Kick-off memo: continuous-rotation hobby servo

Our customer builds drive modules for a large maker of educational robots. It needs an analog hobby servo motor of standard size whose shaft turns endlessly, to drive small wheels. It will buy 200,000 a year. Its own price is renegotiated every year and it will pass that on to us, so parts from outside must be easy to requote. Aim for a factory cost of 3.50 US dollars.

**Performance at 6 V**
- 54 rpm free and 0.5 N m at stall.
- 0.17 N m lasting, as with 0.85 kg hung at a 20 mm radius.
- 25 N sideways on the shaft, 1 mm below its tip.
- It must also run from 4.8 V.
- Command pulses come every 20 ms: 1.5 ms is rest, 1.0 and 2.0 ms are full speed either way. The user must be able to trim the rest point on the closed servo.

**Fit in the robot**
- The body drops through a 42 x 21.5 mm window, lead end first.
- Four grommet holes of 4.5 mm on 50.3 x 10 mm, each open to the outside by a 2.7 mm slot.
- At most 32 mm below the mounting face and 19 mm above it.
- The shaft stands 10.2 mm from the middle, towards the lead end.
- The wheel hub takes a 25-tooth spline, 5.9 mm over the tips, and a 2.6 mm thread-forming screw.
- The lead is 300 mm long, with a three-way socket at 2.54 mm pitch.

**Other limits**
- At most 50 g with its lead.
- Indoor use, dry, 5 to 40 °C. No sealing is asked.

We assemble in-house, and have moulding, stamping, turning and small die casting on site or nearby. Our suppliers cover motors, springs, bearings, sintered parts, gear cutting, cable sets, rubber, fasteners, printed film and populated circuit boards.

## Design

**From 54 rpm back to the motor**

The window leaves a body about 41 x 21 mm, so I look for a brushed motor that stands inside it: a can of 17 mm diameter and 18 mm length. Such a motor can be wound for 12,500 rpm free and 3.6 mN m at stall on 6 V. Dividing by 54 rpm gives 231:1 at most. I take 207:1, which leaves 60 rpm before gear drag. At stall, 3.6 mN m x 207 is 0.75 N m before losses. I expect four meshes on plain pins to pass on about 70% of it, or 0.52 N m. A winding for 3.4 mN m would leave 0.49 and narrowly miss the 0.5 N m.

Three spur stages would need 5.9:1 each. With an 8-tooth pinion the last wheel has 47 teeth, and at module 0.6 it is 28 mm across, wider than the window. Three planetary stages would fit, but they need nine planets as well as suns, carriers and rings, which the cost aim won't bear. Four spur stages need four moulded gears and a motor pinion: 9:42, 11:40, 8:30 and 8:26.

**Five gears on four axes**

The output axis is fixed at 10.2 mm from the middle. The motor stands upright under the other end. Laid flat, it would need a right-angle first mesh with its own axial setting. The first and third gears share one pin near the middle, 10.6 mm from the output. The second gear's axis then falls 0.15 mm from the motor's. Its pin can't pass through the motor, so it stands in a small bridge over the motor pinion, and the second gear is domed to fit over that bridge.

The two top screws at mid-length stand 7.5 mm from the shared pin. A 13 mm wheel passes a 1.6 mm screw with 0.2 mm to spare; a 16 mm wheel would hit it. That sets the fast stages at module 0.3 and the third at 0.4.

At stall the last mesh carries 0.52 N m / 7.8 mm = 67 N. On one tooth with 5.0 mm of face and a form factor of about 0.42, that bends the root at 67 / (5.0 x 0.6 x 0.42) = 53 MPa. The lasting torque asks a third of it. Unfilled acetal yields at some 65 to 70 MPa, which leaves little for the notch at the root (see the end). It runs well under silicone grease and moulds with both sets of teeth in one piece. The four plastic gears weigh about 3 g. In steel they would be about 16 g, which takes a 41 g servo past 50 g, and cutting them would eat into the 3.50 dollars. Only the motor pinion is metal: its rim is 0.33 mm thick, and acetal that thin would creep off a press fit. It is turned and hobbed from brass.

The shared pin is 1.5 mm hardened steel. Held at its lower end only, it would see about 720 N mm from the third gear's two meshes at stall, or 2,200 MPa. Held by the case at both ends it sees about 750 MPa. The top case therefore has a socket for each pin, and a 1 mm rib over the pins gives those sockets a roof.

**The shaft that carries the wheel**

The 25 N side load acts 5.5 mm above the middle of the upper bearing, and the bearings are 10.1 mm apart. The upper one takes 25 x 15.6 / 10.1 = 39 N from it. With the tooth load added, neither bearing sees more than about 73 N. Plain bores in the case would cost less, but acetal turning endlessly against glass-filled nylon under that load would wear. I use two 6 x 10 x 3 mm ball bearings, a common size rated at some 200 N static that many firms sell. The lower one sits in a recess under the output gear, on a hollow post of the case, 1.7 mm from mid-face of the teeth.

The spline is moulded in one with the gear. At its root, 5.4 mm across with a 2.1 mm screw hole, 0.52 N m gives about 17 MPa in shear.

**Three case parts, one of which holds every axis**

A case split lengthwise through the axes would share each bore between two mouldings. I split it level instead, at 7.8 and 29 mm above the base. The middle case carries the motor, both pins and the bearing post, so their distances come from one mould insert. They must hold within 0.06 mm, because the fine teeth have little overlap to lose. That decides 30% glass-filled PA6 over ABS, which is cheaper but several times less stiff. All three parts are injection moulded, with outer walls mostly 1.2 to 1.8 mm thick and drafted outer faces. Only the trimmer's hole needs a slide.

The motor is pressed between four ribs, 0.1 mm tight, and centred by its front boss. A peg in the can's locating hole turns its tabs to the board. The pins are pressed between three small ribs in each socket, which crush and spare the wall.

Six 1.6 x 18 mm screws come from above and four 2 x 14 mm screws from below. At the corners the two sets end in the same columns without meeting. The roof slopes down at the far end, beyond the tall gears, and a die-cut PET label lies there in a shallow recess.

**Driver, rest point and lead**

The shaft turns endlessly, so there is no position to feed back. A 50 kilohm trimmer sets the reference pulse instead, and a screwdriver reaches it through a 4.5 mm hole in the end wall. A timer makes that pulse, comparators turn its difference from the command into direction and duty, and four small transistors drive the motor. Two more comparators make a cut-out: once the motor's current has averaged over 0.55 A for 2 s, they switch it off for 20 s. The lasting torque takes about 0.4 A, and a stall takes 0.76 A even at 4.8 V. A dedicated servo chip would save parts, but it ties us to one seller at every price round. These are catalogue types on a two-layer board.

The board, 36.8 x 16.6 x 1 mm, lies flat on the motor's end cap and is soldered to its tabs, so there are no motor wires. The lead is a bonded ribbon of three 26 AWG wires; the two that carry power drop about 0.08 V at the 0.95 A stall current. A soft TPU boot is moulded over the ribbon. Its neck is squeezed in a notch of the bottom cover, and its flange stops a pull and holds the board down on two rests. No wire crosses a moving joint.

**Order of assembly**

The motor, with its pinion on, goes into the middle case from below before the first gear is there; otherwise the pinion would be driven into that gear's teeth. The first gear then slides sideways under the bridge, and the pins are pressed in. The board, with trimmer and lead soldered on, drops over the motor tabs and is soldered. The second gear follows. Both bearings are pressed onto the output gear outside the case, each by its tight ring, so no press force passes the balls. The third wheel lies between the output wheel and the upper bearing, so those two gears are meshed first and lowered together. After greasing, the top case and bottom cover close the servo, and the rest point is trimmed last. For service, six screws open the gears and four open the board.

**Against the memo**

- 54 rpm free: to be tested; 60 rpm less drag should leave about 57.
- 0.5 N m at stall: not shown. The estimated 0.52 is for 6 V at the motor itself. The lead, the transistors and the 0.05 ohm that senses the current drop about 0.2 V at stall, which leaves 0.52 x 5.8 / 6 = 0.50, and the 70% behind it is a guess. To be tested before release; if it falls short, the motor needs a stronger winding.
- 0.17 N m lasting: open. The teeth bend at up to 18 MPa, about 25 in the root fillets, to be checked against warm acetal's fatigue strength. Motor heating is to be tested.
- 25 N side load: met. The bearings carry at most about 73 N of some 200, and the shaft bends at 25 N x 5.5 mm / 21 mm³, about 7 MPa.
- 4.8 V, pulse response and 5 to 40 °C: to be tested.
- Rest point trimmed on the closed servo: met, through the 4.5 mm hole.
- Window: the body fits, at 41.3 x 20.7 mm. The soft boot stands out 4.7 mm and must go through first, with the body tilted. That is tight, and to be tested in a panel of real thickness.
- Below and above the mounting face: met, 29 and 17 mm of 32 and 19.
- Holes (4.5 mm on 50.3 x 10), slots (2.7 mm), shaft position (10.2 mm), spline (25 teeth, 5.9 mm), screw (2.1 mm hole for 2.6) and lead (300 mm): met.
- Mass: met, 41 g of 50.
- 3.50 dollars: not costed. Moulded gears, catalogue electronics, common bearings and the board soldered straight to the motor serve it.
- Easy to requote: bearings, pins, screws and electronics are. The motor, wound and knurled to order, isn't yet; a second maker must quote it.

Two weak spots stay open. There is no clutch, and the cut-out limits how long a stall lasts but not its torque, so a jam at full speed can strip teeth. I estimate peaks near 73 MPa in the root fillets of the slow meshes at stall, at or just past acetal's yield. The slow gears must get wider: 6 mm of face instead of 5.0 gives about 61 MPa in the last mesh, and 2 mm of height is free. The jam torque must be worked out, and a slip clutch added if the teeth can't bear it.

Weak spots I accept: play lets the output rock about 2 degrees. The pinion's thin rim allows only a light knurl of 1.54 mm on the motor shaft. The trimmer hole is open to dust.

One hazard I don't accept: a child may hold a wheel blocked, and 6 V x 0.95 A = 5.7 W would then heat the closed case for as long as the command lasts. The cut-out is there for this. It lets the stall run for 2 s in every 22, which is 5.7 W x 2 / 22 = 0.5 W on average. A wheel blocked at part speed can stay just under 0.55 A and not trip it, which leaves up to 3.3 W. How hot the case then gets must be tested before release, along with the cut-out itself. If it is too hot, the 0.55 A must come down.

design.py (build123d, millimetres) builds the pieces and their assembly, and ends with product, the parts list, where each made piece names the folder of its shop programs. Its other words: bodies: what moves as one, the first standing still; joins: how the copies of a body hold; joints: a tree, each at 0 in the pose drawn; holds_by: the pair that keeps a setting, or hand, or load; couples: gears, screws, belts and cables; cables: drawn only; order: each copy with the way it comes from, and how far; show: about six seconds of the product at work; yearly: how many are made in a year; spec: the ratings, loads, sizes and flows of such a product; drives: what moves each axis; tools: tool points with their payload; tolerances: datums, sizes and fits that matter, by piece. Part 1 of 2:

FILE: design.py
"""Standard-size analog hobby servo for continuous rotation: 6 V, 54 rpm, 0.5 N m at stall."""

import functools
from math import acos, atan2, cos, hypot, pi, radians, sin, sqrt, tan

from build123d import *


# Case frame: x along the length (the lead end is -x), y across, z up from the base.
case_l, case_w, case_h = 41.3, 20.7, 40  # at the lower seam, where the case is widest
corner_r, edge_r, blend_r, base_edge_r = 2.5, 0.3, 0.2, 0.5
seam_low, seam_high, seam_gap = 7.8, 29, 0.1
wall, inside_r = 1.2, 0.4
side_draft, top_draft, cover_draft, shut_draft = 0.6, 1.3, 1, 3
skirt, lip_h, lip_w, lip_play = 0.8, 0.7, 0.8, 0.05  # rebates that locate the three case parts
top_inset = (seam_high - seam_low) * tan(radians(side_draft))
lead_in, bore_edge = 0.3, 0.15

# Outside of the top case
ears_l, ear_w, ear_t, ear_r = 55.6, 18.6, 2.5, 1
mount_l, mount_w, mount_d, mount_slot = 50.3, 10, 4.5, 2.7  # standard servo mounting pattern
ear_rib_w, ear_rib_h, ear_rib_end = 1.7, 0.9, 24.2
boss_d, boss_h, boss_draft, boss_r = 13.4, 2.2, 12, 0.6
rib_w, rib_h, rib_round_d, rib_round_x, rib_end, rib_draft = 2.9, 1, 5.4, 1, 11.4, 6
slope_x, slope_angle = 12.4, 31
label_l, label_w, label_t, label_at, label_margin, label_sunk = 6.5, 10, 0.1, 4.5, 0.15, 0.2

# Outside of the middle case and bottom cover
trim_z, trim_hole_d = 18.5, 4.5
step_h, step_r = 1.7, 1.8

# Screws
screw_x, screw_y, mid_screw_x = 17.9, 7.5, -0.2
top_screw_l, case_screw_l = 18, 14
top_screw_d, top_head_d, top_head_h, top_pitch = 1.6, 2.6, 1.1, 0.5
case_screw_d, case_head_d, case_head_h, case_pitch = 2, 3.2, 1.2, 0.6
screw_play, pilot_share, thread_share, tip_room = 0.2, 0.85, 2.5, 0.7  # pilot and engaged length in diameters
top_seat_z, slope_seat_z, seat_floor = 38.8, 35.1, 0.8
top_column_r, column_r, pad_r = 1.7, 2, 2.2
channel_w, channel_y = 3.9, 6.9  # open columns that let the gears pass the middle screws
pilot_meet_z, mid_pilot_z = step_h + case_screw_l + tip_room, top_seat_z - top_screw_l - tip_room

# Gear train, 207:1. Each mesh: module, centres, then teeth, profile shift and tip diameter of its pinion and of its wheel
# The teeth are long, so that one pair takes over before the last lets go at the widest centres that fits and tolerances allow.
mesh_1 = (0.3, 7.65, (9, 0.35, 3.48), (42, -0.35, 13))
mesh_2 = (0.3, 7.8, (11, 0.5, 4.14), (40, 0.03, 12.8))
mesh_3 = (0.4, mesh_2[1], (8, 0.55, 4.3), (30, 0, 13))
mesh_4 = (0.6, 10.6, (8, 0.5, 6.44), (26, 0.25, 17.2))
pressure_angle, backlash = 20, 0.07  # both gears of a mesh share its backlash
tip_clearance, root_round = 0.25, 0.4  # in modules
out_x = -10.2
mid_x = out_x + mesh_4[1]
far_x, motor_x = mid_x + mesh_2[1], mid_x + mesh_1[1]
mid_pin_d, mid_pin_l, far_pin_d, far_pin_l, pin_top, pin_room = 1.5, 17, 1.2, 12, 39.6, 0.4
pin_press, pin_slip, run = 0.04, 0.02, 0.04  # on the diameter: pins in the deck, in the top case and in the gears
crush_rib_w, crush_rib_h = 0.35, 0.1
ring_press, ring_slip, rib_press, pilot_press = 0.05, 0.04, 0.1, 0.02  # turning and standing bearing rings, motor can and boss
end_play, gear_gap = 0.2, 0.4

# Driver board and trimmer
board_l, board_w, board_t, board_z, board_notch_r = 36.8, 16.6, 1, 3, 2.4
board_top = board_z + board_t
guide_x, guide_y, guide_play, guide_step_x = -14.2, 6.8, 0.1, -13
ledge_r, ledge_gap, rest_x, rest_y = 3.2, 0.3, -17.2, 3.1
tab_hole_d, tail_hole_d, leg_hole_d, wire_hole_d = 1.5, 4.8, 1, 0.8
trimmer_x, trimmer_w, trimmer_d, trimmer_t, trimmer_knob_d, trimmer_knob_l = -15, 11, 8.4, 4, 4, 3.6
trimmer_legs, trimmer_rib_y = [(-14.5, -4.3), (-11.3, 0), (-14.5, 4.3)], 3
leg_w, leg_t, leg_tail, trim_range = 0.8, 0.4, 2, 270
wire_pad_x, wire_pad_pitch = -13.6, 1.9

# Motor and its pocket; the board lies flat on the motor's end cap
motor_d, motor_l, motor_shaft_d, motor_shaft_play = 17, 18, 1.5, 0.02
motor_z = board_top + motor_l
motor_boss_d, motor_boss_h, motor_tail_d, motor_tail_h, motor_seat_h = 6, 0.9, 4.5, 1.5, 1
key_at, key_hole_d, key_w, key_l, key_h = 5.4, 1.6, 1, 1.4, 0.9  # a peg in the can's locating hole turns the tabs to the board
knurl_d, knurl_ridges = 1.54, 16  # a light knurl, which neither splits nor swells the pinion's thin rim
backing_d, backing_bore = 4.4, 2.6
can_t, cap_t, cap_d, cap_proud, magnet_bore, magnet_l, air_gap = 0.6, 2, 14, 0.4, 11.6, 11, 0.25
tab_y, tab_w, tab_t, tab_l = 6, 1.3, 0.3, 2
pocket_z, grip_z, pocket_room = 13.2, 15.2, 0.4

# Gear deck
deck_z, thrust_d, thrust_h = motor_z + motor_seat_h, 3.6, 0.5
deck_top = deck_z + wall
bridge_d, bridge_flat, bridge_draft, bridge_top = 5.55, 1.7, 2.5, 29.8
bridge_bore, bridge_roof, window_r, window_x = 3.9, 26.4, 2.95, 0.5
post_bore, web_t, web_h, wheel_room = 3.8, 1, 1.5, 0.25

# Gears: face widths and levels, with room under the two fast wheels for their gates' scars
first_z, first_face, first_l, first_hub_d = deck_top + thrust_h, 1.2, 3.9, 2.5
second_z, second_face, second_pinion_face, second_hub_d = first_z + first_face + gear_gap, 1.7, 3.5, 2.3
dome_d, dome_bore, dome_roof, stem_d = 8, 5.9, 1.3, 4.5
third_z, third_pinion_face, third_face = first_z + first_l, 5.4, 3.6
third_hub_d, third_rim_d, third_recess = 4, 8.2, 1.8
gears_top = third_z + third_pinion_face + third_face
second_top = gears_top + end_play  # keeps the far pin's boss clear of the third wheel
pinion_z, pinion_face, pinion_bore, pinion_lead = 23.9, 2.2, 1.5, 0.1

# Output shaft
bearing_bore, bearing_d, bearing_w = 6, 10, 3  # MR106ZZ
inner_ring_d, outer_ring_bore, shield_sunk, ring_relief = 7.2, 8.8, 0.2, 0.2
low_bearing_z, top_bearing_z = 27.9, 38
post_top, post_d = low_bearing_z + bearing_w - 0.1, 6.8
out_wheel_z, out_face, out_skirt_d, out_hub_d, out_core_d, out_core_top = third_z, third_pinion_face - gear_gap, 12.6, 7.6, 4.2, 37
spline_d, spline_root_d, spline_teeth, spline_top = 5.9, 5.4, 25, 46  # standard 25-tooth servo spline
horn_hole_d, horn_hole_l = 2.1, 7.5  # for a 2.6 thread-forming horn screw
shaft_hole_d = 6.3

# Boot, lead and plug
boot_w, boot_t, boot_base, boot_l, boot_tip_w, boot_tip_t = 7.2, 3.6, 1.3, 4.7, 5.2, 2.7
boot_step, boot_r, boot_hollow, boot_seam_w, boot_seam_h = 0.15, 0.5, 0.2, 0.3, 0.08
boot_neck_w, boot_neck_l, boot_flange = 5.6, 1.65, 1.6
notch_w, notch_h = 5, 3.2  # the closed case squeezes the boot's neck
lead_z = seam_low - notch_h / 2
board_squeeze = 0.4  # the boot's soft flange presses the board onto the cover's two rests
boot_flange_t = 2 * (lead_z - board_top + board_squeeze)
wire_d, wire_pitch = 1.25, 1.27
plug_w, plug_t, plug_l, plug_pitch = 7.9, 2.6, 14, 2.54  # JR servo socket for 0.64 square pins
plug_back_t, plug_back_l, plug_key = 3.2, 5, 0.6
latch_from, latch_to, latch_w, window_w, window_to = 5.4, 8.4, 1.2, 2.1, 10.6
contact_w, contact_end = 1.7, 13.2

corners = [(sx * screw_x, sy * screw_y) for sx in (-1, 1) for sy in (-1, 1)]
mid_screws = [(mid_screw_x, sy * screw_y) for sy in (-1, 1)]
top_seats = [(x, y, slope_seat_z if x > slope_x else top_seat_z) for x, y in corners + mid_screws]
slope = Plane((slope_x, 0, case_h), x_dir=(cos(radians(slope_angle)), 0, -sin(radians(slope_angle))), z_dir=(sin(radians(slope_angle)), 0, cos(radians(slope_angle))))
UP, DOWN = (Align.CENTER, Align.CENTER, Align.MIN), (Align.CENTER, Align.CENTER, Align.MAX)


def level(z, x=0):
    return Plane((x, 0, z))


def drafted(sketch, height, angle):
    """A level sketch extruded up or down by height, narrowing by angle on its way (widening, if negative)."""
    solids = []
    for face in sketch.faces():
        pull = Vector(0, 0, height)
        prism = Solid.extrude(face, pull)
        sides = [f for f in prism.faces() if abs(f.normal_at().Z) < 0.5]
        solids.append(prism.draft(sides, Plane(face.center(), z_dir=pull), angle))
    return solids


def edges_at(builder, z):
    """The edges that lie level at height z."""
    return builder.edges().filter_by(Plane.XY).filter_by_position(Axis.Z, z - 0.001, z + 0.001)


def plan(inset, z):
    """The case's outline, set in from its widest."""
    with BuildSketch(level(z)) as sketch:
        RectangleRounded(case_l - 2 * inset, case_w - 2 * inset, max(corner_r - inset, 0.6))
    return sketch.sketch


def corner_blocks(radius, z):
    """Four blocks that fill the corners, each rounded about its screw."""
    with BuildSketch(level(z)) as sketch:
        with GridLocations(2 * (screw_x + 4), 2 * (screw_y + 4), 2, 2):
            RectangleRounded(2 * (radius + 4), 2 * (radius + 4), radius)
    return sketch.sketch


def room_plan(inset, radius, z):
    """The room inside the walls and the four corner columns."""
    with BuildSketch(level(z)) as sketch:
        Rectangle(case_l - 2 * inset, case_w - 2 * inset)
        add(corner_blocks(radius, 0), mode=Mode.SUBTRACT)
        fillet([v for v in sketch.vertices() if abs(v.X) > case_l / 2 - inset - 0.01 or abs(v.Y) > case_w / 2 - inset - 0.01], 2 * inside_r)
    return sketch.sketch


def channels(z):
    """The two columns at the middle screws, open toward the gears."""
    with BuildSketch(level(z)) as sketch:
        with Locations((mid_screw_x, channel_y)):
            Rectangle(channel_w, case_w / 2 - wall - channel_y, align=(Align.CENTER, Align.MIN))
        with Locations((mid_screw_x, screw_y - 1)):
            SlotCenterToCenter(2, top_screw_d + screw_play + 0.2, rotation=90, mode=Mode.SUBTRACT)
        mirror(about=Plane.XZ)
    return sketch.sketch


def around(r, angle):
    return r * cos(angle), r * sin(angle)


def teeth(mesh, wheel, z):
    """Involute outline of a mesh's wheel (a gap on +x) or pinion (a tooth on +x), radial inside the base circle, with fully rounded roots."""
    module, centres, *gears = mesh
    (count, shift, tip_d), (_, _, mate_tip_d) = gears[wheel], gears[not wheel]
    alpha, step = radians(pressure_angle), 2 * pi / count
    base_r, tip_r, root_r = module * count / 2 * cos(alpha), tip_d / 2, centres - mate_tip_d / 2 - tip_clearance * module
    foot_r = root_r + root_round * module
    first, last = (sqrt(max(r * r - base_r * base_r, 0)) for r in (foot_r, tip_r))
    flank = [hypot(base_r, first + (last - first) * k / 4) for k in range(5)]

    def half(r):
        roll = acos(min(base_r / r, 1))
        return (pi / 2 + 2 * shift * tan(alpha) - backlash / module / 2) / count + tan(alpha) - alpha - tan(roll) + roll

    with BuildSketch(level(z)) as sketch:
        with BuildLine():
            for k in range(count):
                a = (k + 0.5 * wheel) * step
                for side in (-1, 1):
                    points = [around(r, a + side * half(r)) for r in flank]
                    ThreePointArc(*points[:3])
                    ThreePointArc(*points[2:])
                    if foot_r < base_r:
                        Line(around(foot_r, a + side * half(foot_r)), points[0])
                ThreePointArc(around(tip_r, a - half(tip_r)), around(tip_r, a), around(tip_r, a + half(tip_r)))
                ThreePointArc(around(foot_r, a + half(foot_r)), around(root_r, a + step / 2), around(foot_r, a + step - half(foot_r)))
        make_face()
    return sketch.sketch


def profile(points, x=0):
    """A half section of (radius, height) points about the upright axis at x."""
    with BuildSketch(Plane((x, 0, 0), x_dir=(1, 0, 0), z_dir=(0, -1, 0))) as sketch:
        Polygon(*points, align=None)
    return sketch.sketch


def upright(x):
    return Axis((x, 0, 0), (0, 0, 1))


def bore(d, low, high):
    """Half section of a gear's bore, chamfered at its lower mouth."""
    return profile([(0, low), (d / 2 + bore_edge, low), (d / 2, low + bore_edge), (d / 2, high), (0, high)])


def socket(d, mouth, floor, x):
    """Half section of a blind pin socket with its lead-in."""
    edge = lead_in if floor > mouth else -lead_in
    return profile([(0, mouth), (d / 2 + lead_in, mouth), (d / 2, mouth + edge), (d / 2, floor), (0, floor)], x)


@functools.cache
def top_room():
    """The gear room in the top case."""
    with BuildPart() as room:
        add(drafted(room_plan(top_inset + wall, top_column_r, seam_high), case_h - wall - seam_high, side_draft))
        split(bisect_by=slope.offset(-wall), keep=Keep.BOTTOM)
        fillet(room.edges().group_by(Axis.Z)[-1].filter_by(lambda e: e.length > 5 and e.center().X < 0), inside_r)
        # Pads under the screw heads, the middle columns, the bearing ring and the two pin bosses
        for x, y, z in top_seats:
            with BuildSketch(level(z - seat_floor), mode=Mode.PRIVATE) as outline:
                with Locations((x + (x / screw_x if abs(x) == screw_x else 0), y + y / screw_y)):
                    RectangleRounded(2 * pad_r + (2 if abs(x) == screw_x else 0.2), 2 * pad_r + 2, pad_r)
            add(drafted(outline.sketch, case_h - z, -1), mode=Mode.SUBTRACT)
        add(drafted(channels(seam_high), top_seat_z - seat_floor - seam_high, -side_draft), mode=Mode.SUBTRACT)
        with Locations((out_x, 0, top_bearing_z)):
            Cone(bearing_d / 2 + wall, bearing_d / 2 + wall + 0.1, 1, align=UP, mode=Mode.SUBTRACT)
        with Locations((mid_x, 0, gears_top + end_play), (far_x, 0, second_top + end_play)):
            Cone(thrust_d / 2, thrust_d / 2 + 0.2, 1.5, align=UP, mode=Mode.SUBTRACT)
        add(drafted(plan(top_inset + skirt, seam_high), lip_h, cover_draft))
    return room.part


def make_top_case():
    boss_top, seat_top = case_h + boss_h, top_bearing_z + bearing_w + end_play
    with BuildPart() as case:
        add(drafted(plan(top_inset, seam_high), case_h - seam_high, top_draft))
        split(bisect_by=slope, keep=Keep.BOTTOM)
        top, ramp = case.faces().sort_by(Axis.Z)[-1], case.faces().filter_by(slope)[0]
        fillet(ShapeList(set(top.edges()) ^ set(ramp.edges())), edge_r)
        # Slotted mounting ears with their ribs
        with BuildSketch(level(seam_high), mode=Mode.PRIVATE) as ears:
            RectangleRounded(ears_l, ear_w, ear_r)
            with GridLocations(mount_l, mount_w, 2, 2):
                Circle(mount_d / 2, mode=Mode.SUBTRACT)
            with GridLocations(ears_l, mount_w, 2, 2):
                Rectangle(ears_l - mount_l, mount_slot, mode=Mode.SUBTRACT)
            fillet([v for v in ears.vertices() if abs(abs(abs(v.Y) - mount_w / 2) - mount_slot / 2) < 0.01], edge_r)
        with BuildPart() as ear_plate:
            add(drafted(ears.sketch, ear_t, cover_draft))
            fillet(edges_at(ear_plate, seam_high + ear_t), blend_r)
        # A blend runs along each ear's root
        with BuildPart():
            with BuildPart() as blend:
                add(drafted(plan(top_inset, seam_high), ear_t + 1, top_draft))
                add(drafted(plan(-1, seam_high), ear_t, top_draft))
                fillet(edges_at(blend, seam_high + ear_t).filter_by(lambda e: abs(e.center().X) < case_l / 2 and abs(e.center().Y) < case_w / 2), edge_r)
            Box(ears_l, ear_w - 2 * edge_r, 2 * case_h, mode=Mode.INTERSECT)
            split(bisect_by=level(seam_high + ear_t))
        with BuildPart() as ear_ribs:
            with BuildSketch(level(seam_high + ear_t), mode=Mode.PRIVATE) as outline:
                SlotOverall(2 * ear_rib_end, ear_rib_w)
            add(drafted(outline.sketch, ear_rib_h, rib_draft))
            fillet(ear_ribs.edges().group_by(Axis.Z)[-1], edge_r)
        # Shaft boss, and the keyhole rib over the gear pins
        with Locations((out_x, 0, case_h)):
            Cone(boss_d / 2, boss_d / 2 - boss_h * tan(radians(boss_draft)), boss_h, align=UP)
        fillet(edges_at(case, boss_top), boss_r)
        fillet(edges_at(case, case_h).filter_by(GeomType.CIRCLE).sort_by(SortBy.LENGTH)[-1], blend_r)
        with BuildPart() as keyhole:
            with BuildSketch(level(case_h), mode=Mode.PRIVATE) as outline:
                with Locations(((out_x + rib_end) / 2, 0)):
                    SlotOverall(rib_end - out_x, rib_w)
                with Locations((rib_round_x, 0)):
                    Circle(rib_round_d / 2)
                fillet([v for v in outline.vertices() if abs(v.X - rib_round_x) < rib_round_d / 2 and v.Y], 0.5)
            add(drafted(outline.sketch, rib_h, rib_draft))
            fillet(keyhole.edges().group_by(Axis.Z)[-1], edge_r)
        # Recess for the label
        with BuildSketch(slope):
            with Locations((label_at, 0)):
                RectangleRounded(label_l + 2 * label_margin, label_w + 2 * label_margin, 0.4)
        extrude(amount=label_sunk / cos(radians(slope_angle)), dir=(0, 0, -1), mode=Mode.SUBTRACT)
        # Gear room, bearing seat and pin sockets
        add(top_room(), mode=Mode.SUBTRACT)
        seat_r = (bearing_d + ring_slip) / 2
        revolve(profile([(0, top_bearing_z), (seat_r + lead_in, top_bearing_z), (seat_r, top_bearing_z + lead_in), (seat_r, seat_top), (outer_ring_bore / 2, seat_top),
                         (outer_ring_bore / 2 - ring_relief, seat_top + ring_relief), (shaft_hole_d / 2, seat_top + ring_relief), (shaft_hole_d / 2, boss_top), (0, boss_top)], out_x), upright(out_x), mode=Mode.SUBTRACT)
        for x, d, z in ((mid_x, mid_pin_d, gears_top), (far_x, far_pin_d, second_top)):
            revolve(socket(d + pin_slip, z + end_play, pin_top + pin_room, x), upright(x), mode=Mode.SUBTRACT)
        # Six counterbored screw holes
        with Locations(*top_seats):
            Cone((top_head_d + screw_play) / 2, (top_head_d + screw_play) / 2 + 0.05, 3, align=UP, mode=Mode.SUBTRACT)
            Cone((top_screw_d + screw_play) / 2 + 0.1, (top_screw_d + screw_play) / 2, top_seat_z - seam_high, align=DOWN, mode=Mode.SUBTRACT)
    return case.part


@functools.cache
def motor_room():
    """The room under the gear deck."""
    partition_x, grip_r = motor_x - motor_d / 2 - pocket_room - web_t / 2, (motor_d - rib_press) / 2
    with BuildPart() as room:
        add(drafted(room_plan(wall, column_r, seam_low), deck_z - seam_low, side_draft))
        fillet(room.edges().group_by(Axis.Z)[-1], inside_r)
        # Partition of the motor pocket, with the bosses of the middle screws and the middle pin
        with BuildSketch(level(pocket_z, partition_x), mode=Mode.PRIVATE) as outline:
            Rectangle(web_t, case_w)
        add(drafted(outline.sketch, deck_z - pocket_z, -side_draft), mode=Mode.SUBTRACT)
        with BuildSketch(level(mid_pilot_z - seat_floor, mid_screw_x), mode=Mode.PRIVATE) as outline:
            with GridLocations(0, 2 * screw_y + 4, 1, 2):
                SlotCenterToCenter(4, channel_w, rotation=90)
        add(drafted(outline.sketch, deck_z - mid_pilot_z + seat_floor, -1), mode=Mode.SUBTRACT)
        with BuildSketch(level(motor_z)):
            with Locations(((partition_x + motor_x) / 2, 0)):
                Rectangle(motor_x - partition_x, thrust_d)
            with Locations((motor_x, 0)):
                Circle(motor_boss_d / 2 + wall)
        extrude(amount=deck_z - motor_z, mode=Mode.SUBTRACT)
        # The peg that clocks the motor
        with BuildPart(mode=Mode.SUBTRACT) as peg:
            with BuildSketch(level(motor_z, motor_x - key_at), mode=Mode.PRIVATE) as outline:
                SlotOverall(key_l, key_w, rotation=90)
            add(drafted(outline.sketch, -key_h, shut_draft))
            chamfer(peg.edges().group_by(Axis.Z)[0], bore_edge)
        # Four ribs grip the motor; their lower ends lead it in
        for angle, reach in ((0, case_l / 2 - motor_x), (90, case_w / 2), (180, motor_x - partition_x), (270, case_w / 2)):
            with BuildPart(mode=Mode.SUBTRACT):
                with BuildSketch(level(grip_z - 1, motor_x).rotated((0, 0, angle)), mode=Mode.PRIVATE) as outline:
                    Rectangle(reach, web_t, align=(Align.MIN, Align.CENTER))
                add(drafted(outline.sketch, deck_z - grip_z + 1, -side_draft))
                revolve(profile([(0, grip_z - 1), (grip_r + pocket_room, grip_z - 1), (grip_r, grip_z), (grip_r, deck_z), (0, deck_z)], motor_x), upright(motor_x), mode=Mode.SUBTRACT)
        # Two ribs back the trimmer against the screwdriver
        with BuildSketch(level(trim_z, trimmer_x + trimmer_t + end_play), mode=Mode.PRIVATE) as outline:
            with GridLocations(0, 2 * trimmer_rib_y, 1, 2):
                Rectangle(2, web_t, align=(Align.MIN, Align.CENTER))
        add(drafted(outline.sketch, deck_z - trim_z, -side_draft), mode=Mode.SUBTRACT)
        add(drafted(plan(skirt, seam_low), lip_h, cover_draft))
    return room.part


def window():
    """The opening through which the first gear reaches the motor pinion."""
    with BuildSketch(level(deck_z, motor_x)) as sketch:
        Circle(window_r)
        with Locations((-window_x, 0)):
            Rectangle(2 * window_r, 2 * window_r, align=(Align.MAX, Align.CENTER), mode=Mode.INTERSECT)
    return sketch.sketch


def trim_hole(length):
    """The screwdriver's hole in the end wall, from the inside outward."""
    with BuildPart() as hole:
        with Locations(Plane((wall + top_inset - case_l / 2, 0, trim_z), z_dir=(-1, 0, 0))):
            Cone(trim_hole_d / 2 - 0.03, trim_hole_d / 2 - 0.03 + length * tan(radians(1)), length, align=UP)
    return hole.part


def pilot_hole(x, y, d, mouth, start, floor):
    """A drafted hole that clears a screw of diameter d from its mouth to start, and takes its thread from there to the floor."""
    clear_r, pilot_r, taper = (d + screw_play) / 2, pilot_share * d / 2, tan(radians(side_draft))
    mouth_r, start_r = clear_r + abs(start - mouth) * taper / 2, pilot_r + thread_share * d * taper / 2
    with BuildPart() as hole:
        revolve(profile([(0, mouth), (mouth_r, mouth), (2 * clear_r - mouth_r, start), (start_r, start), (start_r - abs(floor - start) * taper, floor), (0, floor)], x), upright(x))
    return hole.part.translate((0, y, 0))


def make_middle_case():
    shoulder, rim = seam_high - seam_gap, seam_high + lip_h
    with BuildPart() as case:
        add(drafted(plan(0, seam_low), shoulder - seam_low, side_draft))
        add(drafted(plan(top_inset + skirt + lip_play, shoulder), rim - shoulder, cover_draft))
        chamfer(case.edges().group_by(Axis.Z)[-1], 0.2)
        add(trim_hole(2), mode=Mode.SUBTRACT)
        # Well above the gear deck
        add(drafted(room_plan(top_inset + skirt + lip_w + lip_play, top_column_r, rim), deck_top - rim, cover_draft), mode=Mode.SUBTRACT)
        add(drafted(channels(rim), deck_top - rim, -side_draft))
        with Locations((out_x, 0, out_wheel_z - gear_gap)):
            Cylinder(mesh_4[3][2] / 2 + wheel_room, rim - out_wheel_z + gear_gap, align=UP, mode=Mode.SUBTRACT)
        add(motor_room(), mode=Mode.SUBTRACT)
        # Hollow post for the lower bearing, with its webs
        with BuildSketch(level(deck_top, out_x), mode=Mode.PRIVATE) as outline:
            Rectangle(web_t, case_w - 2 * wall)
            Rectangle(case_l / 2 + out_x - wall, web_t, align=(Align.MAX, Align.CENTER))
        add(drafted(outline.sketch, web_h, cover_draft))
        seat_r = (bearing_bore - ring_slip) / 2
        revolve(profile([(0, deck_top), (post_d / 2 + 0.06, deck_top), (post_d / 2, low_bearing_z), (seat_r, low_bearing_z),
                         (seat_r, post_top - lead_in), (seat_r - lead_in, post_top), (0, post_top)], out_x), upright(out_x))
        with Locations((out_x, 0, deck_z)):
            Cone(post_bore / 2 + 0.15, post_bore / 2, post_top - deck_z, align=UP, mode=Mode.SUBTRACT)
        # Bridge over the motor pinion, thrust pad and pin sockets
        with BuildSketch(level(deck_top, far_x), mode=Mode.PRIVATE) as outline:
            Circle(bridge_d / 2)
            with Locations((-bridge_flat, 0)):
                Rectangle(bridge_d, bridge_d, align=(Align.MAX, Align.CENTER), mode=Mode.SUBTRACT)
        add(drafted(outline.sketch, bridge_top - deck_top, bridge_draft))
        pilot_r = (motor_boss_d - pilot_press) / 2
        revolve(profile([(0, motor_z), (pilot_r + lead_in, motor_z), (pilot_r, motor_z + lead_in), (pilot_r, deck_z), (bridge_bore / 2 + 0.05, deck_z),
                         (bridge_bore / 2, bridge_roof), (0, bridge_roof)], motor_x), upright(motor_x), mode=Mode.SUBTRACT)
        add(drafted(window(), bridge_roof - deck_z, shut_draft), mode=Mode.SUBTRACT)
        with Locations((mid_x, 0, deck_top)):
            Cylinder(thrust_d / 2, thrust_h, align=UP)
        # Each socket is fluted, so that its pin crushes three ribs and does not split the wall
        for x, d, mouth, floor in ((mid_x, mid_pin_d, first_z, pin_top - mid_pin_l), (far_x, far_pin_d, bridge_top, pin_top - far_pin_l)):
            revolve(socket(d - pin_press, mouth, floor, x), upright(x), mode=Mode.SUBTRACT)
            with BuildSketch(level(floor, x)):
                Circle(d / 2 + crush_rib_h)
                with PolarLocations(d / 2, 3):
                    Rectangle(d / 2, crush_rib_w, mode=Mode.SUBTRACT)
            extrude(amount=mouth - floor, mode=Mode.SUBTRACT)
        # Two guides, pointed at their ends, reach down past the board's edges and hold it in line with the case
        for outer, to in ((case_w / 2 - skirt - 0.2, deck_z), (board_w / 2, board_z - ledge_gap)):
            with BuildSketch(level(seam_low + lip_h, guide_x), mode=Mode.PRIVATE) as outline:
                with GridLocations(0, guide_y + outer, 1, 2):
                    Rectangle(web_t, outer - guide_y)
            add(drafted(outline.sketch, to - seam_low - lip_h, -side_draft if to == deck_z else side_draft))
        chamfer(edges_at(case, board_z - ledge_gap).filter_by(Axis.X).filter_by_position(Axis.Y, -guide_y - 0.1, guide_y + 0.1), 2 * lead_in)
        # Stepped pilot holes: case screws from below, top screws from above
        for x, y in corners:
            add(pilot_hole(x, y, case_screw_d, seam_low, step_h + case_screw_l - thread_share * case_screw_d, pilot_meet_z), mode=Mode.SUBTRACT)
        for x, y, seat in top_seats:
            mouth, floor = (deck_top, mid_pilot_z) if x == mid_screw_x else (rim, pilot_meet_z)
            add(pilot_hole(x, y, top_screw_d, mouth, min(seat - top_screw_l + thread_share * top_screw_d, mouth - 0.2), floor), mode=Mode.SUBTRACT)
    return case.part


def boot_notch(x_out):
    """The notch for the boot's neck, from inside the cover's wall out to x_out."""
    with BuildSketch(level(seam_low - notch_h, x_out)) as sketch:
        Rectangle(-case_l / 2 + boot_neck_l + 0.5 - x_out, notch_w, align=(Align.MIN, Align.CENTER))
    return sketch.sketch


def make_bottom_cover():
    shoulder, rim, inset = seam_low - seam_gap, seam_low + lip_h, skirt + lip_play + lip_w - 0.1
    ledge_z, backing_top = board_z - ledge_gap, board_top - motor_tail_h - ledge_gap
    with BuildPart() as cover:
        add(drafted(plan(0, shoulder), -shoulder, cover_draft))
        fillet(edges_at(cover, 0), base_edge_r)
        add(drafted(corner_blocks(step_r, step_h), -step_h, -shut_draft), mode=Mode.SUBTRACT)
        add(drafted(plan(skirt + lip_play, shoulder), rim - shoulder, cover_draft))
        chamfer(cover.edges().group_by(Axis.Z)[-1], 0.2)
        # The room has a lead-in for the board and the boot, and steps in over the corner screws
        add(drafted(room_plan(inset, column_r, rim), ledge_z - rim, cover_draft), mode=Mode.SUBTRACT)
        chamfer(cover.faces().sort_by(Axis.Z)[-1].inner_wires()[0].edges(), 0.2)
        add(drafted(room_plan(inset + (rim - ledge_z) * tan(radians(cover_draft)), ledge_r, ledge_z), wall - ledge_z, cover_draft), mode=Mode.SUBTRACT)
        # A hollow post backs the motor's rear bearing, so that a knock does not load its solder tabs
        flare = (backing_top - wall) * tan(radians(cover_draft))
        revolve(profile([(backing_bore / 2 - flare, wall), (backing_d / 2 + flare, wall), (backing_d / 2, backing_top), (backing_bore / 2, backing_top)], motor_x), upright(motor_x))
        fillet(edges_at(cover, wall), inside_r)
        # Two rests carry the board under the boot's flange
        with BuildSketch(level(board_z, rest_x), mode=Mode.PRIVATE) as outline:
            with GridLocations(0, 2 * rest_y, 1, 2):
                Rectangle(case_l / 2 + rest_x - wall, skirt, align=(Align.MAX, Align.CENTER))
        add(drafted(outline.sketch, wall - board_z, -cover_draft))
        add(drafted(boot_notch(-case_l / 2 - 1), notch_h + lip_h, -shut_draft), mode=Mode.SUBTRACT)
        with Locations(*[(x, y, step_h) for x, y in corners]):
            Cone((case_screw_d + screw_play) / 2, (case_screw_d + screw_play) / 2 + 0.08, rim - step_h, align=UP, mode=Mode.SUBTRACT)
    return cover.part


def make_output_gear():
    wheel_low, wheel_high = out_wheel_z - low_bearing_z, out_wheel_z + out_face - low_bearing_z
    shoulder, neck, tip, core = (z - low_bearing_z for z in (top_bearing_z, case_h + boss_h, spline_top, out_core_top))
    journal_r, neck_r, seat_r, step = (bearing_bore + ring_press) / 2, (bearing_bore - ring_slip) / 2, (bearing_d - ring_press) / 2, 2 * pi / spline_teeth
    with BuildPart() as gear:
        extrude(teeth(mesh_4, True, wheel_low), out_face)
        Cone(out_skirt_d / 2, out_skirt_d / 2 + 0.1, wheel_low, align=UP)
        revolve(profile([(0, wheel_high), (out_hub_d / 2, wheel_high), (inner_ring_d / 2, shoulder), (journal_r, shoulder), (journal_r, shoulder + bearing_w),
                         (neck_r, shoulder + bearing_w + lead_in), (neck_r, neck), (0, neck)]), Axis.Z)
        fillet(edges_at(gear, wheel_high).sort_by(SortBy.LENGTH)[-1], inside_r)
        # Spline, chamfered to lead the horn on
        with BuildSketch(level(neck)):
            Polygon(*[around(d / 2, (k + share) * step) for k in range(spline_teeth)
                      for d, share in ((spline_root_d, -0.4), (spline_d, -0.14), (spline_d, 0.14), (spline_root_d, 0.4))], align=None)
        extrude(amount=tip - neck)
        revolve(profile([(spline_d / 2 - 0.5, tip + 0.1), (spline_d / 2 + 0.1, tip - 0.5), (spline_d / 2 + 0.1, tip + 0.1)]), Axis.Z, mode=Mode.SUBTRACT)
        revolve(socket(horn_hole_d, tip, tip - horn_hole_l, 0), Axis.Z, mode=Mode.SUBTRACT)
        # Seat of the lower bearing and cored hub
        revolve(profile([(0, 0), (seat_r + lead_in, 0), (seat_r, lead_in), (seat_r, bearing_w), (outer_ring_bore / 2, bearing_w), (outer_ring_bore / 2 - lead_in, bearing_w + lead_in),
                         (out_core_d / 2, bearing_w + lead_in), (out_core_d / 2 - 0.4, core), (0, core)]), Axis.Z, mode=Mode.SUBTRACT)
        fillet(edges_at(gear, core), 2 * inside_r)
    return gear.part


def make_first_gear():
    with BuildPart() as gear:
        extrude(teeth(mesh_1, True, 0), first_face)
        extrude(teeth(mesh_2, False, first_face), first_l - first_face - gear_gap)
        Cylinder(first_hub_d / 2, first_l, align=UP)
        revolve(bore(mid_pin_d + run, 0, first_l), Axis.Z, mode=Mode.SUBTRACT)
    return gear.part


def make_second_gear():
    length, roof = second_top - second_z, bridge_top - second_z
    dome_h, stem_h = roof + dome_roof, third_z + third_pinion_face - gear_gap - second_z
    narrowing = (dome_h - second_face) * tan(radians(bridge_draft))
    with BuildPart() as gear:
        extrude(teeth(mesh_2, True, 0), second_face)
        with Locations((0, 0, second_face)):
            Cone(dome_d / 2, dome_d / 2 - narrowing, dome_h - second_face, align=UP)
        # A solid stem rises past the third gear's pinion and backs the teeth
        with Locations((0, 0, dome_h)):
            Cone(stem_d / 2 + (stem_h - dome_h) * tan(radians(bridge_draft)), stem_d / 2, stem_h - dome_h, align=UP)
        fillet(edges_at(gear, dome_h), inside_r)
        extrude(teeth(mesh_3, False, stem_h), second_pinion_face)
        with Locations((0, 0, stem_h)):
            Cylinder(second_hub_d / 2, length - stem_h, align=UP)
        Cone(dome_bore / 2, dome_bore / 2 - roof * tan(radians(bridge_draft)), roof, align=UP, mode=Mode.SUBTRACT)
        revolve(bore(far_pin_d + run, roof, length), Axis.Z, mode=Mode.SUBTRACT)
    return gear.part


def make_third_gear():
    length = third_pinion_face + third_face
    with BuildPart() as gear:
        extrude(teeth(mesh_4, False, 0), third_pinion_face)
        extrude(teeth(mesh_3, True, third_pinion_face), third_face)
        revolve(profile([(third_hub_d / 2, length), (third_hub_d / 2 + 0.2, length - third_recess), (third_rim_d / 2 - 0.2, length - third_recess), (third_rim_d / 2, length)]), Axis.Z, mode=Mode.SUBTRACT)
        fillet(edges_at(gear, length - third_recess), inside_r)
        revolve(bore(mid_pin_d + run, 0, length), Axis.Z, mode=Mode.SUBTRACT)
    return gear.part


def make_motor_pinion():
    with BuildPart() as pinion:
        extrude(teeth(mesh_1, False, 0), pinion_face)
        revolve(profile([(0, 0), (pinion_bore / 2 + pinion_lead, 0), (pinion_bore / 2, pinion_lead), (pinion_bore / 2, pinion_face), (0, pinion_face)]), Axis.Z, mode=Mode.SUBTRACT)
    return pinion.part


def make_cable_boot():
    """Moulded over the ribbon. Along x, with the case's outer face at x = 0."""
    root_w, root_t = boot_w - 2 * boot_step, boot_t - 2 * boot_step
    with BuildPart() as boot:
        with BuildSketch(Plane.YZ):
            RectangleRounded(boot_w, boot_t, boot_r)
        extrude(amount=-boot_base)
        fillet(boot.faces().sort_by(Axis.X)[0].edges(), edge_r)
        # The sleeve tapers, with hollow broad faces and a seam down each narrow side
        for x, w, t in ((0, root_w, root_t), (-boot_l / 2, (root_w + boot_tip_w) / 2 + edge_r, (root_t + boot_tip_t) / 2 - boot_hollow), (-boot_l, boot_tip_w, boot_tip_t)):
            with BuildSketch(Plane.YZ.offset(x)):
                RectangleRounded(w, t, boot_r)
                Rectangle(w + 2 * boot_seam_h, boot_seam_w)
        loft()
        # Neck and flange
        Box(boot_neck_l, boot_neck_w, boot_t, align=(Align.MIN, Align.CENTER, Align.CENTER))
        with BuildSketch(Plane.YZ.offset(boot_neck_l)):
            RectangleRounded(boot_w, boot_flange_t, edge_r)
        extrude(amount=boot_flange)
        extrude(ribbon_section(-boot_l), boot_l + boot_neck_l + boot_flange, mode=Mode.SUBTRACT)
    return boot.part


def ribbon_section(x):
    """The three bonded wires, across x."""
    with BuildSketch(Plane.YZ.offset(x)) as sketch:
        with GridLocations(wire_pitch, 0, 3, 1):
            Circle(wire_d / 2)
        Rectangle(2 * wire_pitch, wire_d / 2)
    return sketch.sketch


def make_label():
    with BuildPart() as label:
        with BuildSketch():
            RectangleRounded(label_l, label_w, edge_r)
        extrude(amount=label_t)
    return label.part


# The board lies with its small parts toward the cover, so its y is the case's -y.
board_holes = ([(motor_x, sy * tab_y, tab_hole_d) for sy in (-1, 1)] + [(motor_x, 0, tail_hole_d)] + [(x, -y, leg_hole_d) for x, y in trimmer_legs]
               + [(wire_pad_x, k * wire_pad_pitch, wire_hole_d) for k in (-1, 0, 1)])


def board_outline():
    with BuildSketch() as sketch:
        Rectangle(board_l, board_w)
        add(corner_blocks(board_notch_r, 0), mode=Mode.SUBTRACT)
        # It narrows between the case's two guides
        with Locations((guide_step_x, 0)):
            with GridLocations(0, 2 * (guide_y - guide_play) + board_w, 1, 2):
                RectangleRounded(board_w, board_w, 0.8, align=(Align.MAX, Align.CENTER), mode=Mode.SUBTRACT)
    return sketch.sketch


def make_driver_board():
    with BuildPart() as board:
        extrude(board_outline(), board_t)
        for x, y, d in board_holes:
            with Locations((x, y)):
                Hole(d / 2)
    return board.part


def make_motor_can():
    with BuildPart() as can:
        Cylinder(motor_d / 2, motor_l - cap_proud, align=DOWN)
        fillet(can.edges().group_by(Axis.Z)[-1], 0.6)
        Cylinder(cap_d / 2, motor_l, align=DOWN)
        Cylinder(motor_boss_d / 2, motor_boss_h, align=UP)
        with Locations((-key_at, 0)):
            Hole(key_hole_d / 2, can_t)
        with Locations((0, 0, -motor_l)):
            Cylinder(motor_tail_d / 2, motor_tail_h, align=DOWN)
            with GridLocations(0, 2 * tab_y, 1, 2):
                Box(tab_w, tab_t, tab_l, align=DOWN)
        with Locations((0, 0, -can_t)):
            Cylinder(motor_d / 2 - can_t, motor_l - can_t - cap_t, align=DOWN, mode=Mode.SUBTRACT)
        # Two arc magnets
        with BuildSketch(level(-2)):
            Circle(motor_d / 2 - can_t)
            Circle(magnet_bore / 2, mode=Mode.SUBTRACT)
            Rectangle(motor_d, 4, mode=Mode.SUBTRACT)
        extrude(amount=-magnet_l)
        Hole((motor_shaft_d + motor_shaft_play) / 2)
    return can.part


def make_motor_rotor():
    rotor_r, stack_l = magnet_bore / 2 - air_gap, magnet_l - 2
    with BuildPart() as rotor:
        with Locations((0, 0, pinion_z - motor_z)):
            Cylinder(motor_shaft_d / 2, pinion_z - motor_z + motor_l + 1, align=DOWN)
        # Straight knurl for the pinion
        with BuildSketch(level(pinion_z - motor_z)):
            Circle(knurl_d / 2)
            with PolarLocations(knurl_d / 2, knurl_ridges):
                RegularPolygon(knurl_d - motor_shaft_d, 4, mode=Mode.SUBTRACT)
        extrude(amount=pinion_face)
        # Three wound poles, thrust collar and commutator
        with BuildSketch(level(-3)):
            Circle(rotor_r)
            with PolarLocations(rotor_r, 3):
                Rectangle(5, 1.2, mode=Mode.SUBTRACT)
        extrude(amount=-stack_l)
        with Locations((0, 0, -2)):
            Cylinder(rotor_r - 2.7, stack_l + 2, align=DOWN)
        with Locations((0, 0, -can_t - 0.05)):
            Cylinder(1.5, motor_l - can_t - cap_t - 0.1, align=DOWN)
    return rotor.part


def make_trimmer_body():
    """Stands on the board at z = 0, with its front face at x = 0."""
    height = trim_z - board_top
    with BuildPart() as body:
        with BuildSketch(Plane.YZ):
            with Locations((0, height)):
                Circle(trimmer_d / 2)
                Rectangle(trimmer_w, trimmer_d / 2, align=(Align.CENTER, Align.MAX))
                Circle(trimmer_knob_d / 2 + 0.02, mode=Mode.SUBTRACT)
        extrude(amount=trimmer_t)
        with Locations(*[(x - trimmer_x, y) for x, y in trimmer_legs]):
            Box(leg_t, 2 * leg_w, height - trimmer_d / 2, align=UP)
            Box(leg_t, leg_w, leg_tail, align=DOWN)
    return body.part


def make_trimmer_rotor():
    with BuildPart() as rotor:
        with Locations((0, 0, -trimmer_t)):
            Cylinder(trimmer_knob_d / 2, trimmer_t + trimmer_knob_l, align=UP)
            Cylinder(trimmer_knob_d / 2 + 0.5, 0.15, align=DOWN)
        Cylinder(trimmer_knob_d / 2 + 1.5, 0.6, align=UP)
        with Locations((0, 0, trimmer_knob_l)):
            Box(0.7, trimmer_knob_d, 1.2, align=DOWN, mode=Mode.SUBTRACT)
    return rotor.part


def make_inner_ring():
    with BuildPart() as ring:
        Cylinder(inner_ring_d / 2, bearing_w, align=UP)
        Hole(bearing_bore / 2)
    return ring.part


def make_outer_ring():  # with its balls and shields
    with BuildPart() as ring:
        shield_r, land_r = inner_ring_d / 2 + 0.02, outer_ring_bore / 2
        revolve(profile([(shield_r, shield_sunk), (land_r, shield_sunk), (land_r, 0), (bearing_d / 2, 0), (bearing_d / 2, bearing_w),
                         (land_r, bearing_w), (land_r, bearing_w - shield_sunk), (shield_r, bearing_w - shield_sunk)]), Axis.Z)
    return ring.part


def make_pin(d, length):
    with BuildPart() as pin:
        Cylinder(d / 2, length, align=UP)
        chamfer(pin.edges().filter_by(GeomType.CIRCLE), 0.15)
    return pin.part


def make_screw(d, length, head_d, head_h):
    """Thread-forming screw with a small pan head and a cross recess."""
    with BuildPart() as screw:
        Cylinder(head_d / 2, head_h, align=UP)
        fillet(screw.edges().group_by(Axis.Z)[-1], head_h / 2)
        Cylinder(d / 2, length, align=DOWN)
        chamfer(screw.edges().group_by(Axis.Z)[0], d / 5)
        for angle in (0, 90):
            with BuildSketch(Plane.XZ.rotated((0, 0, angle))):
                Polygon((-0.3 * head_d, head_h), (-0.08 * head_d, 0.2), (0.08 * head_d, 0.2), (0.3 * head_d, head_h), align=None)
            extrude(amount=0.07 * head_d, both=True, mode=Mode.SUBTRACT)
    return screw.part


def make_plug_housing():
    """The wires enter at z = 0; the latches face -y."""
    with BuildPart() as plug:
        Box(plug_w, plug_t, plug_l, align=UP)
        with Locations((0, -plug_t / 2, 0)):
            Box(plug_w, plug_back_t, plug_back_l, align=(Align.CENTER, Align.MIN, Align.MIN))
        chamfer(plug.edges().filter_by(Axis.Z).filter_by_position(Axis.Y, plug_t / 2 - 0.01, plug_t / 2 + 0.01), plug_key)  # the key against reversed plugging
        with Locations((0, (plug_back_t - plug_t) / 2, 0)):
            Box(plug_w - 0.8, plug_back_t - 0.8, 2, align=UP, mode=Mode.SUBTRACT)
        with GridLocations(plug_pitch, 0, 3, 1):
            Box(contact_w, contact_w, contact_end, align=UP, mode=Mode.SUBTRACT)
            Box(1, 1, plug_l, align=UP, mode=Mode.SUBTRACT)
        # Three windows, each with a latch that holds its contact in
        with Locations((0, -plug_t / 2, latch_from)):
            with GridLocations(plug_pitch, 0, 3, 1):
                Box(window_w, plug_t - contact_w + 0.4, window_to - latch_from, align=UP, mode=Mode.SUBTRACT)
                Box(latch_w, (plug_t - contact_w) / 2, latch_to - latch_from, align=(Align.CENTER, Align.MIN, Align.MIN))
                with Locations((0, (plug_t - contact_w) / 2, latch_to - latch_from)):
                    Box(1, 0.6, 0.6, align=DOWN)
    return plug.part


def make_plug_contact():
    with BuildPart() as contact:
        with Locations((0, 0, latch_to)):
            Box(contact_w, contact_w, contact_end - latch_to, align=UP)
            Box(0.64, 0.64, contact_end - latch_to, align=UP, mode=Mode.SUBTRACT)
        # Spine and crimp barrel
        with Locations((0, contact_w / 2, 2.5)):
            Box(1, 0.2, latch_to - 2.5, align=(Align.CENTER, Align.MAX, Align.MIN))
        with Locations((0, 0, 2.5)):
            Cylinder(contact_w / 2 - 0.05, 2.5, align=UP)
            Cylinder(wire_d / 2, 2.5, align=UP, mode=Mode.SUBTRACT)
    return contact.part


heel_x = case_l / 2 - (seam_low - seam_gap - base_edge_r) * tan(radians(cover_draft)) - base_edge_r
lean = atan2(ears_l / 2 - heel_x, seam_high - base_edge_r) - base_edge_r / sqrt((ears_l / 2 - heel_x) ** 2 + (seam_high - base_edge_r) ** 2)
stand = Plane((case_h / 2, 0, ears_l / 2 * cos(lean) - seam_high * sin(lean)), x_dir=(-sin(lean), 0, -cos(lean)), z_dir=(-cos(lean), 0, sin(lean))).location


def at(x, y, z, frame=stand):
    return list((frame * Pos(x, y, z)).position)


def way(x, y, z, frame=stand):
    return list((Vector(at(x, y, z, frame)) - frame.position).normalized())


coil_twist, plug_angle, plug_at = 18, 32, (33, 23.3, 1.7)
coil = stand * Plane((-case_l / 2 - boot_l, 0, lead_z), x_dir=(0, -sin(radians(coil_twist)), -cos(radians(coil_twist))), z_dir=(0, cos(radians(coil_twist)), -sin(radians(coil_twist)))).location
coil_path = [(1.2, 6, 0), (5, 15, 0), (11.5, 24, 0), (21.5, 30.5, 0), (36, 29, -0.5), (45.5, 20, -1), (46.5, 9, -1), (37, -1.5, -0.5), (21.5, -6.5, 0), (10, -2, 0), (6, 7.5, 0),
             (10, 18.5, 0), (18.5, 27, 0), (29, 29, 0), (40, 23.5, -0.5), (44.5, 10, -1), (35.5, 0, -0.5), (21.5, -5, 0), (11.5, -1, 0), (8, 8, 0), (12, 18.5, 0), (20, 26, 0.5), (28, 27, 1)]
plug = coil * Plane(plug_at, x_dir=(0, 0, -1), z_dir=(sin(radians(plug_angle)), -cos(radians(plug_angle)), 0)).location


def wire(k):
    """Way of the black (-1), red (0) or white (1) wire: solder pad, boot, coil, crimp barrel."""
    spread = [wire_pitch] * (len(coil_path) - 1) + [(wire_pitch + plug_pitch) / 2]
    loop = [at(x, y, z + k * s, coil) for (x, y, z), s in zip(coil_path, spread)]
    tip, entry = at(-case_l / 2 - boot_l, k * wire_pitch, lead_z), at(-k * plug_pitch, 0, 0, plug)
    near = [tip, *loop, entry]
    return [["case", at(wire_pad_x, k * wire_pad_pitch, board_top + 0.3), way(-1, 0, 1)],
            ["case", at(boot_neck_l + boot_flange - case_l / 2, k * wire_pitch, lead_z), way(-1, 0, 0)],
            ["case", tip, way(-1, 0, 0)],
            *[["case", p, list(((Vector(b) - Vector(p)).normalized() + (Vector(p) - Vector(a)).normalized()).normalized())] for a, p, b in zip(near, near[1:], near[2:])],
            ["case", entry, way(0, 0, 1, plug)],
            ["case", at(-k * plug_pitch, 0, 4, plug), way(0, 0, 1, plug)]]

if __name__ == "__main__":
    inner_ring, outer_ring, contact = make_inner_ring(), make_outer_ring(), make_plug_contact()
    top_screw, case_screw = make_screw(top_screw_d, top_screw_l, top_head_d, top_head_h), make_screw(case_screw_d, case_screw_l, case_head_d, case_head_h)
    assembly = Compound(children=[
        stand * make_middle_case(),  # Middle case-1
        stand * make_top_case(),  # Top case-1
        stand * make_bottom_cover(),  # Bottom cover-1
        stand * Pos(out_x, 0, low_bearing_z) * make_output_gear(),  # Output gear-1
        stand * Pos(mid_x, 0, third_z) * make_third_gear(),  # Third gear-1
        stand * Pos(far_x, 0, second_z) * Rot(0, 0, 180) * make_second_gear(),  # Second gear-1
        stand * Pos(mid_x, 0, first_z) * make_first_gear(),  # First gear-1
        stand * Pos(motor_x, 0, pinion_z) * Rot(0, 0, 180) * make_motor_pinion(),  # Motor pinion-1
        stand * Pos(mid_x, 0, pin_top - mid_pin_l) * make_pin(mid_pin_d, mid_pin_l),  # Middle pin-1
        stand * Pos(far_x, 0, pin_top - far_pin_l) * make_pin(far_pin_d, far_pin_l),  # Far pin-1
        *[stand * Pos(out_x, 0, z) * inner_ring for z in (low_bearing_z, top_bearing_z)],  # Bearing inner ring
        *[stand * Pos(out_x, 0, z) * outer_ring for z in (low_bearing_z, top_bearing_z)],  # Bearing outer ring
        stand * Pos(motor_x, 0, motor_z) * make_motor_can(),  # Motor can-1
        stand * Pos(motor_x, 0, motor_z) * make_motor_rotor(),  # Motor rotor-1
        stand * Pos(0, 0, board_top) * Rot(180, 0, 0) * make_driver_board(),  # Driver board-1
        stand * Pos(trimmer_x, 0, board_top) * make_trimmer_body(),  # Trimmer body-1
        stand * Pos(trimmer_x, 0, trim_z) * Rot(0, -90, 0) * make_trimmer_rotor(),  # Trimmer rotor-1
        stand * Pos(-case_l / 2, 0, lead_z) * make_cable_boot(),  # Cable boot-1
        stand * slope.location * Pos(label_at, 0, -label_sunk) * make_label(),  # Label-1
        *[stand * Pos(place) * top_screw for place in top_seats],  # Top screw
        *[stand * Pos(x, y, step_h) * Rot(180, 0, 0) * case_screw for x, y in corners],  # Case screw
        plug * make_plug_housing(),  # Plug housing-1
        *[plug * Pos(k * plug_pitch, 0, 0) * contact for k in (-1, 0, 1)],  # Plug contact
    ])

# The motor is wound to give the servo's speed and stall torque through the gear train
MOTOR = f"brushed DC motor 17 x 18, 6 V, 12500 rpm, 3.6 mN m and 0.95 A at stall, metal brushes, 1.5 shaft knurled to {knurl_d} within 0.01"
BEARING = "ball bearing MR106ZZ, 6 x 10 x 3"
TRIMMER = "trimmer potentiometer 50k, 11 mm wide, upright, side adjust, 270 deg"
PLUG = "servo lead for 6 V DC supply and signal, 300 mm, 3 x 26 AWG, with crimped JR plug, 2.54 mm pitch, 3 A"
case_black, gear_white = "#17171c plastic", "#f4f3ee plastic"
up, down = way(0, 0, 1), way(0, 0, -1)
socket_band = (-0.035, 0.035)


def hinge(name, body, x):
    return {"name": name, "type": "hinge", "on": "case", "moves": body, "at": at(x, 0, seam_high), "axis": up}


def couple(follows, drive, mesh, pinion, wheel):
    return {"follows": follows, "drive": drive, "ratio": -mesh[3][0] / mesh[2][0], "between": [pinion, wheel]}


def held(x, z, placed=False, band=(-0.04, 0.04)):
    """A moulded round face on the case's centre line, held to its size and, if placed, to its position."""
    return {"at": [x, 0, z], "size": list(band), **({"position": 0.12} if placed else {})}


def forming_thread(d, pitch, length):
    return [{"male": True, "d": d, "pitch": -pitch, "from": [0, 0, 0], "to": [0, 0, -length]}]


product = {
    "name": "Analog hobby servo, standard size, continuous rotation",
    "yearly": 200000,
    "pieces": {
        "Middle case": {"folder": "middle_case", "material": "PA6-GF30", "finish": case_black},
        "Top case": {"folder": "top_case", "material": "PA6-GF30", "finish": case_black},
        "Bottom cover": {"folder": "bottom_cover", "material": "PA6-GF30", "finish": case_black},
        # Greased acetal. One tooth alone bends at up to 18 MPa under the lasting torque, and at up to 55 MPa in a stall, which must be brief.
        "Output gear": {"folder": "output_gear", "material": "acetal (POM)", "finish": gear_white},
        "Third gear": {"folder": "third_gear", "material": "acetal (POM)", "finish": gear_white},
        "Second gear": {"folder": "second_gear", "material": "acetal (POM)", "finish": gear_white},
        "First gear": {"folder": "first_gear", "material": "acetal (POM)", "finish": gear_white},
        "Motor pinion": {"folder": "motor_pinion", "material": "brass C360", "finish": "brass"},
        "Driver board": {"folder": "driver_board", "material": "FR4", "finish": "green plastic"},
        "Cable boot": {"folder": "cable_boot", "material": "TPU", "finish": "black rubber"},
        "Label": {"folder": "label", "material": "PET", "finish": "white plastic"},
        "Middle pin": {"bought": "hardened and ground steel pin 1.5 h6 x 17, length within 0.1", "material": "hardened steel, 60 HRC", "finish": "ground steel", "grams": 0.24},
        "Far pin": {"bought": "hardened and ground steel pin 1.2 h6 x 12, length within 0.1", "material": "hardened steel, 60 HRC", "finish": "ground steel", "grams": 0.11},
        "Bearing inner ring": {"bought": BEARING, "material": "bearing steel", "finish": "steel", "grams": 0.25},
        "Bearing outer ring": {"bought": BEARING, "material": "bearing steel", "finish": "steel", "grams": 0.5},
        "Motor can": {"bought": MOTOR, "material": "steel", "finish": "zinc steel", "grams": 11},
        "Motor rotor": {"bought": MOTOR, "material": "steel", "finish": "copper", "grams": 5.5},
        "Trimmer body": {"bought": TRIMMER, "material": "phenolic, tinned brass legs", "finish": "blue plastic", "grams": 0.9},
        "Trimmer rotor": {"bought": TRIMMER, "material": "nylon", "finish": "dark grey plastic", "grams": 0.15},
        "Top screw": {"bought": "thread-forming screw 1.6 x 18, pan head 2.6, cross recess, black", "material": "steel", "finish": "blackened steel", "grams": 0.28, "threads": forming_thread(top_screw_d, top_pitch, top_screw_l)},
        "Case screw": {"bought": "thread-forming screw 2 x 14, pan head 3.2, cross recess, nickel plated", "material": "steel", "finish": "nickel", "grams": 0.34, "threads": forming_thread(case_screw_d, case_pitch, case_screw_l)},
        "Plug housing": {"bought": PLUG, "material": "nylon", "finish": case_black, "grams": 0.2},
        "Plug contact": {"bought": PLUG, "material": "phosphor bronze, gold flashed", "finish": "gold", "grams": 0.07},
    },
    "bodies": {
        "case": ["Middle case-1"],
        "output shaft": ["Output gear-1", "Bearing outer ring-1", "Bearing inner ring-2"],
        "third gear": ["Third gear-1"],
        "second gear": ["Second gear-1"],
        "first gear": ["First gear-1"],
        "rotor": ["Motor rotor-1", "Motor pinion-1"],
        "trimmer rotor": ["Trimmer rotor-1"],
    },
    # The gear pins are pressed between ribs to the floors of their sockets and steadied by the top case; shoulders hold each bearing both ways.
    # The motor is pressed between four ribs, against a seat, a pilot and a peg; the label's glue is its own adhesive backing
    "joins": [
        ["Motor can-1", "Middle case-1", "press"], ["Middle pin-1", "Middle case-1", "press"], ["Far pin-1", "Middle case-1", "press"],
        ["Motor pinion-1", "Motor rotor-1", "press"], ["Bearing outer ring-1", "Output gear-1", "press"], ["Bearing inner ring-2", "Output gear-1", "press"],
        ["Motor can-1", "Driver board-1", "solder"], ["Trimmer body-1", "Driver board-1", "solder"], ["Label-1", "Top case-1", "glue"],
    ],
    "joints": [
        hinge("output", "output shaft", out_x), hinge("third gear", "third gear", mid_x), hinge("second gear", "second gear", far_x),
        hinge("first gear", "first gear", mid_x), hinge("motor", "rotor", motor_x),
        {"name": "rest point", "type": "hinge", "on": "case", "moves": "trimmer rotor", "at": at(trimmer_x, 0, trim_z), "axis": way(-1, 0, 0),
         "range": [-trim_range / 2, trim_range / 2], "holds_by": ["Trimmer rotor-1", "Trimmer body-1"]},
    ],
    "couples": [
        couple("third gear", "output", mesh_4, "Third gear-1", "Output gear-1"), couple("second gear", "third gear", mesh_3, "Second gear-1", "Third gear-1"),
        couple("first gear", "second gear", mesh_2, "First gear-1", "Second gear-1"), couple("motor", "first gear", mesh_1, "Motor pinion-1", "First gear-1"),
    ],
    "drives": [{"joint": "output", "by": ["Motor can-1", "Motor rotor-1"], "rated": 0.17, "peak": 0.5, "speed": 324, "brake": False}],
    "tools": [{"on": "Output gear-1", "at": at(out_x, 0, spline_top), "payload_kg": 0.85}],
    # Supply: 4.8 to 6 V from the host on the red (plus) and black (minus) wires, 26 AWG, 0.14 A running free and 0.95 A at stall.
    # Logic: 3.3 V, 3 mA, from the regulator U3 (MCP1703A). It feeds the trimmer RV1, whose legs are soldered into the board.
    # Command: 1 to 2 ms pulses of 3.3 to 5 V every 20 ms on the white wire start the timer U1 (74HC123), which RV1 sets to 1.5 ms.
    # The difference of the two pulses is stretched, and the comparators U2 (LM393) turn it into direction and duty; 1.5 ms, or no pulses, stops the motor.
    # Motor: the bridge Q1 to Q4 (AO3401A and AO3400A, 4 A), through the motor's two tabs in the board. There is no brake, encoder or stop button.
    # Stall: the comparators U4 (LM393A) read the averaged motor current over 0.05 ohm in the bridge's return; over 0.55 A for 2 s turns the bridge off for 20 s.
    # The three wires are one bonded ribbon, whose bared ends are bent into the board's holes
    "cables": [{"d": wire_d, "finish": finish, "through": wire(k)} for k, finish in ((-1, "black plastic"), (0, "#b3261e plastic"), (1, "white plastic"))],
    # The motor is pressed home by its can's bare rim, before the first gear is in its pinion's way; the board drops over its tabs, between the guides, and is soldered there.
    # Both bearings are pressed onto the output gear outside the case, so that no press force passes their balls.
    # The third wheel lies between the output wheel and the upper bearing, so the two gears are meshed first and lowered together.
    # Teeth and pins get silicone grease before the top case goes on, and the rest point is trimmed last
    "order": [
        {"put": ["Middle case-1"]},
        {"group": "motor", "steps": [
            {"put": ["Motor can-1", "Motor rotor-1"]},
            {"put": ["Motor pinion-1"], "from": up, "travel": 6}]},
        {"put": ["@motor"], "from": down, "travel": 28},
        {"put": ["First gear-1"], "path": [[v * 0.35 for v in way(-1, 0, 0)], [v * 12 for v in up]]},
        {"put": ["Middle pin-1", "Far pin-1"], "from": up, "travel": 14},
        {"group": "driver", "steps": [
            {"put": ["Driver board-1"]},
            {"put": ["Trimmer body-1", "Trimmer rotor-1"], "from": up, "travel": 25},
            {"put": ["Cable boot-1"], "from": way(-1, 0, 0), "travel": 8}]},
        {"put": ["@driver"], "from": down, "travel": 28},
        {"put": ["Second gear-1"], "from": up, "travel": 14},
        {"group": "output", "steps": [
            {"put": ["Output gear-1"]},
            {"put": ["Bearing inner ring-1", "Bearing outer ring-1"], "from": down, "travel": 6},
            {"put": ["Bearing inner ring-2", "Bearing outer ring-2"], "from": up, "travel": 10},
            {"put": ["Third gear-1"], "from": way(1, 0, 0), "travel": 8}]},
        {"put": ["@output"], "from": up, "travel": 18},
        {"put": ["Top case-1"], "from": up, "travel": 20},
        {"put": [f"Top screw-{n}" for n in range(1, 7)], "from": up, "travel": 28},
        {"put": ["Bottom cover-1"], "from": down, "travel": 10},
        {"put": [f"Case screw-{n}" for n in range(1, 5)], "from": down, "travel": 20},
        {"put": ["Label-1"], "from": way(*slope.z_dir), "travel": 10},
        {"put": ["Plug housing-1", "Plug contact-1", "Plug contact-2", "Plug contact-3"], "from": way(1, 0, 0, plug), "travel": 20},
    ],
    "show": [{"move": {"output": 720}, "seconds": 2.3, "steady": True}, {"move": {"output": 0}, "seconds": 2.3, "steady": True},
             {"move": {"output": 90}, "seconds": 0.7}, {"move": {"output": 0}, "seconds": 0.7}],
    # Watts are drawn at stall and rpm is the motor's; the side load is the stall force on a 20 mm horn
    "spec": {"grams": 41, "volts": 6, "watts": 5.7, "rpm": 12500,
             "loads": [{"joint": "output", "newton_metres": 0.5}, {"on": "Output gear-1", "newtons": 25, "way": way(0, 1, 0), "at": at(out_x, 0, spline_top - 1)}]},
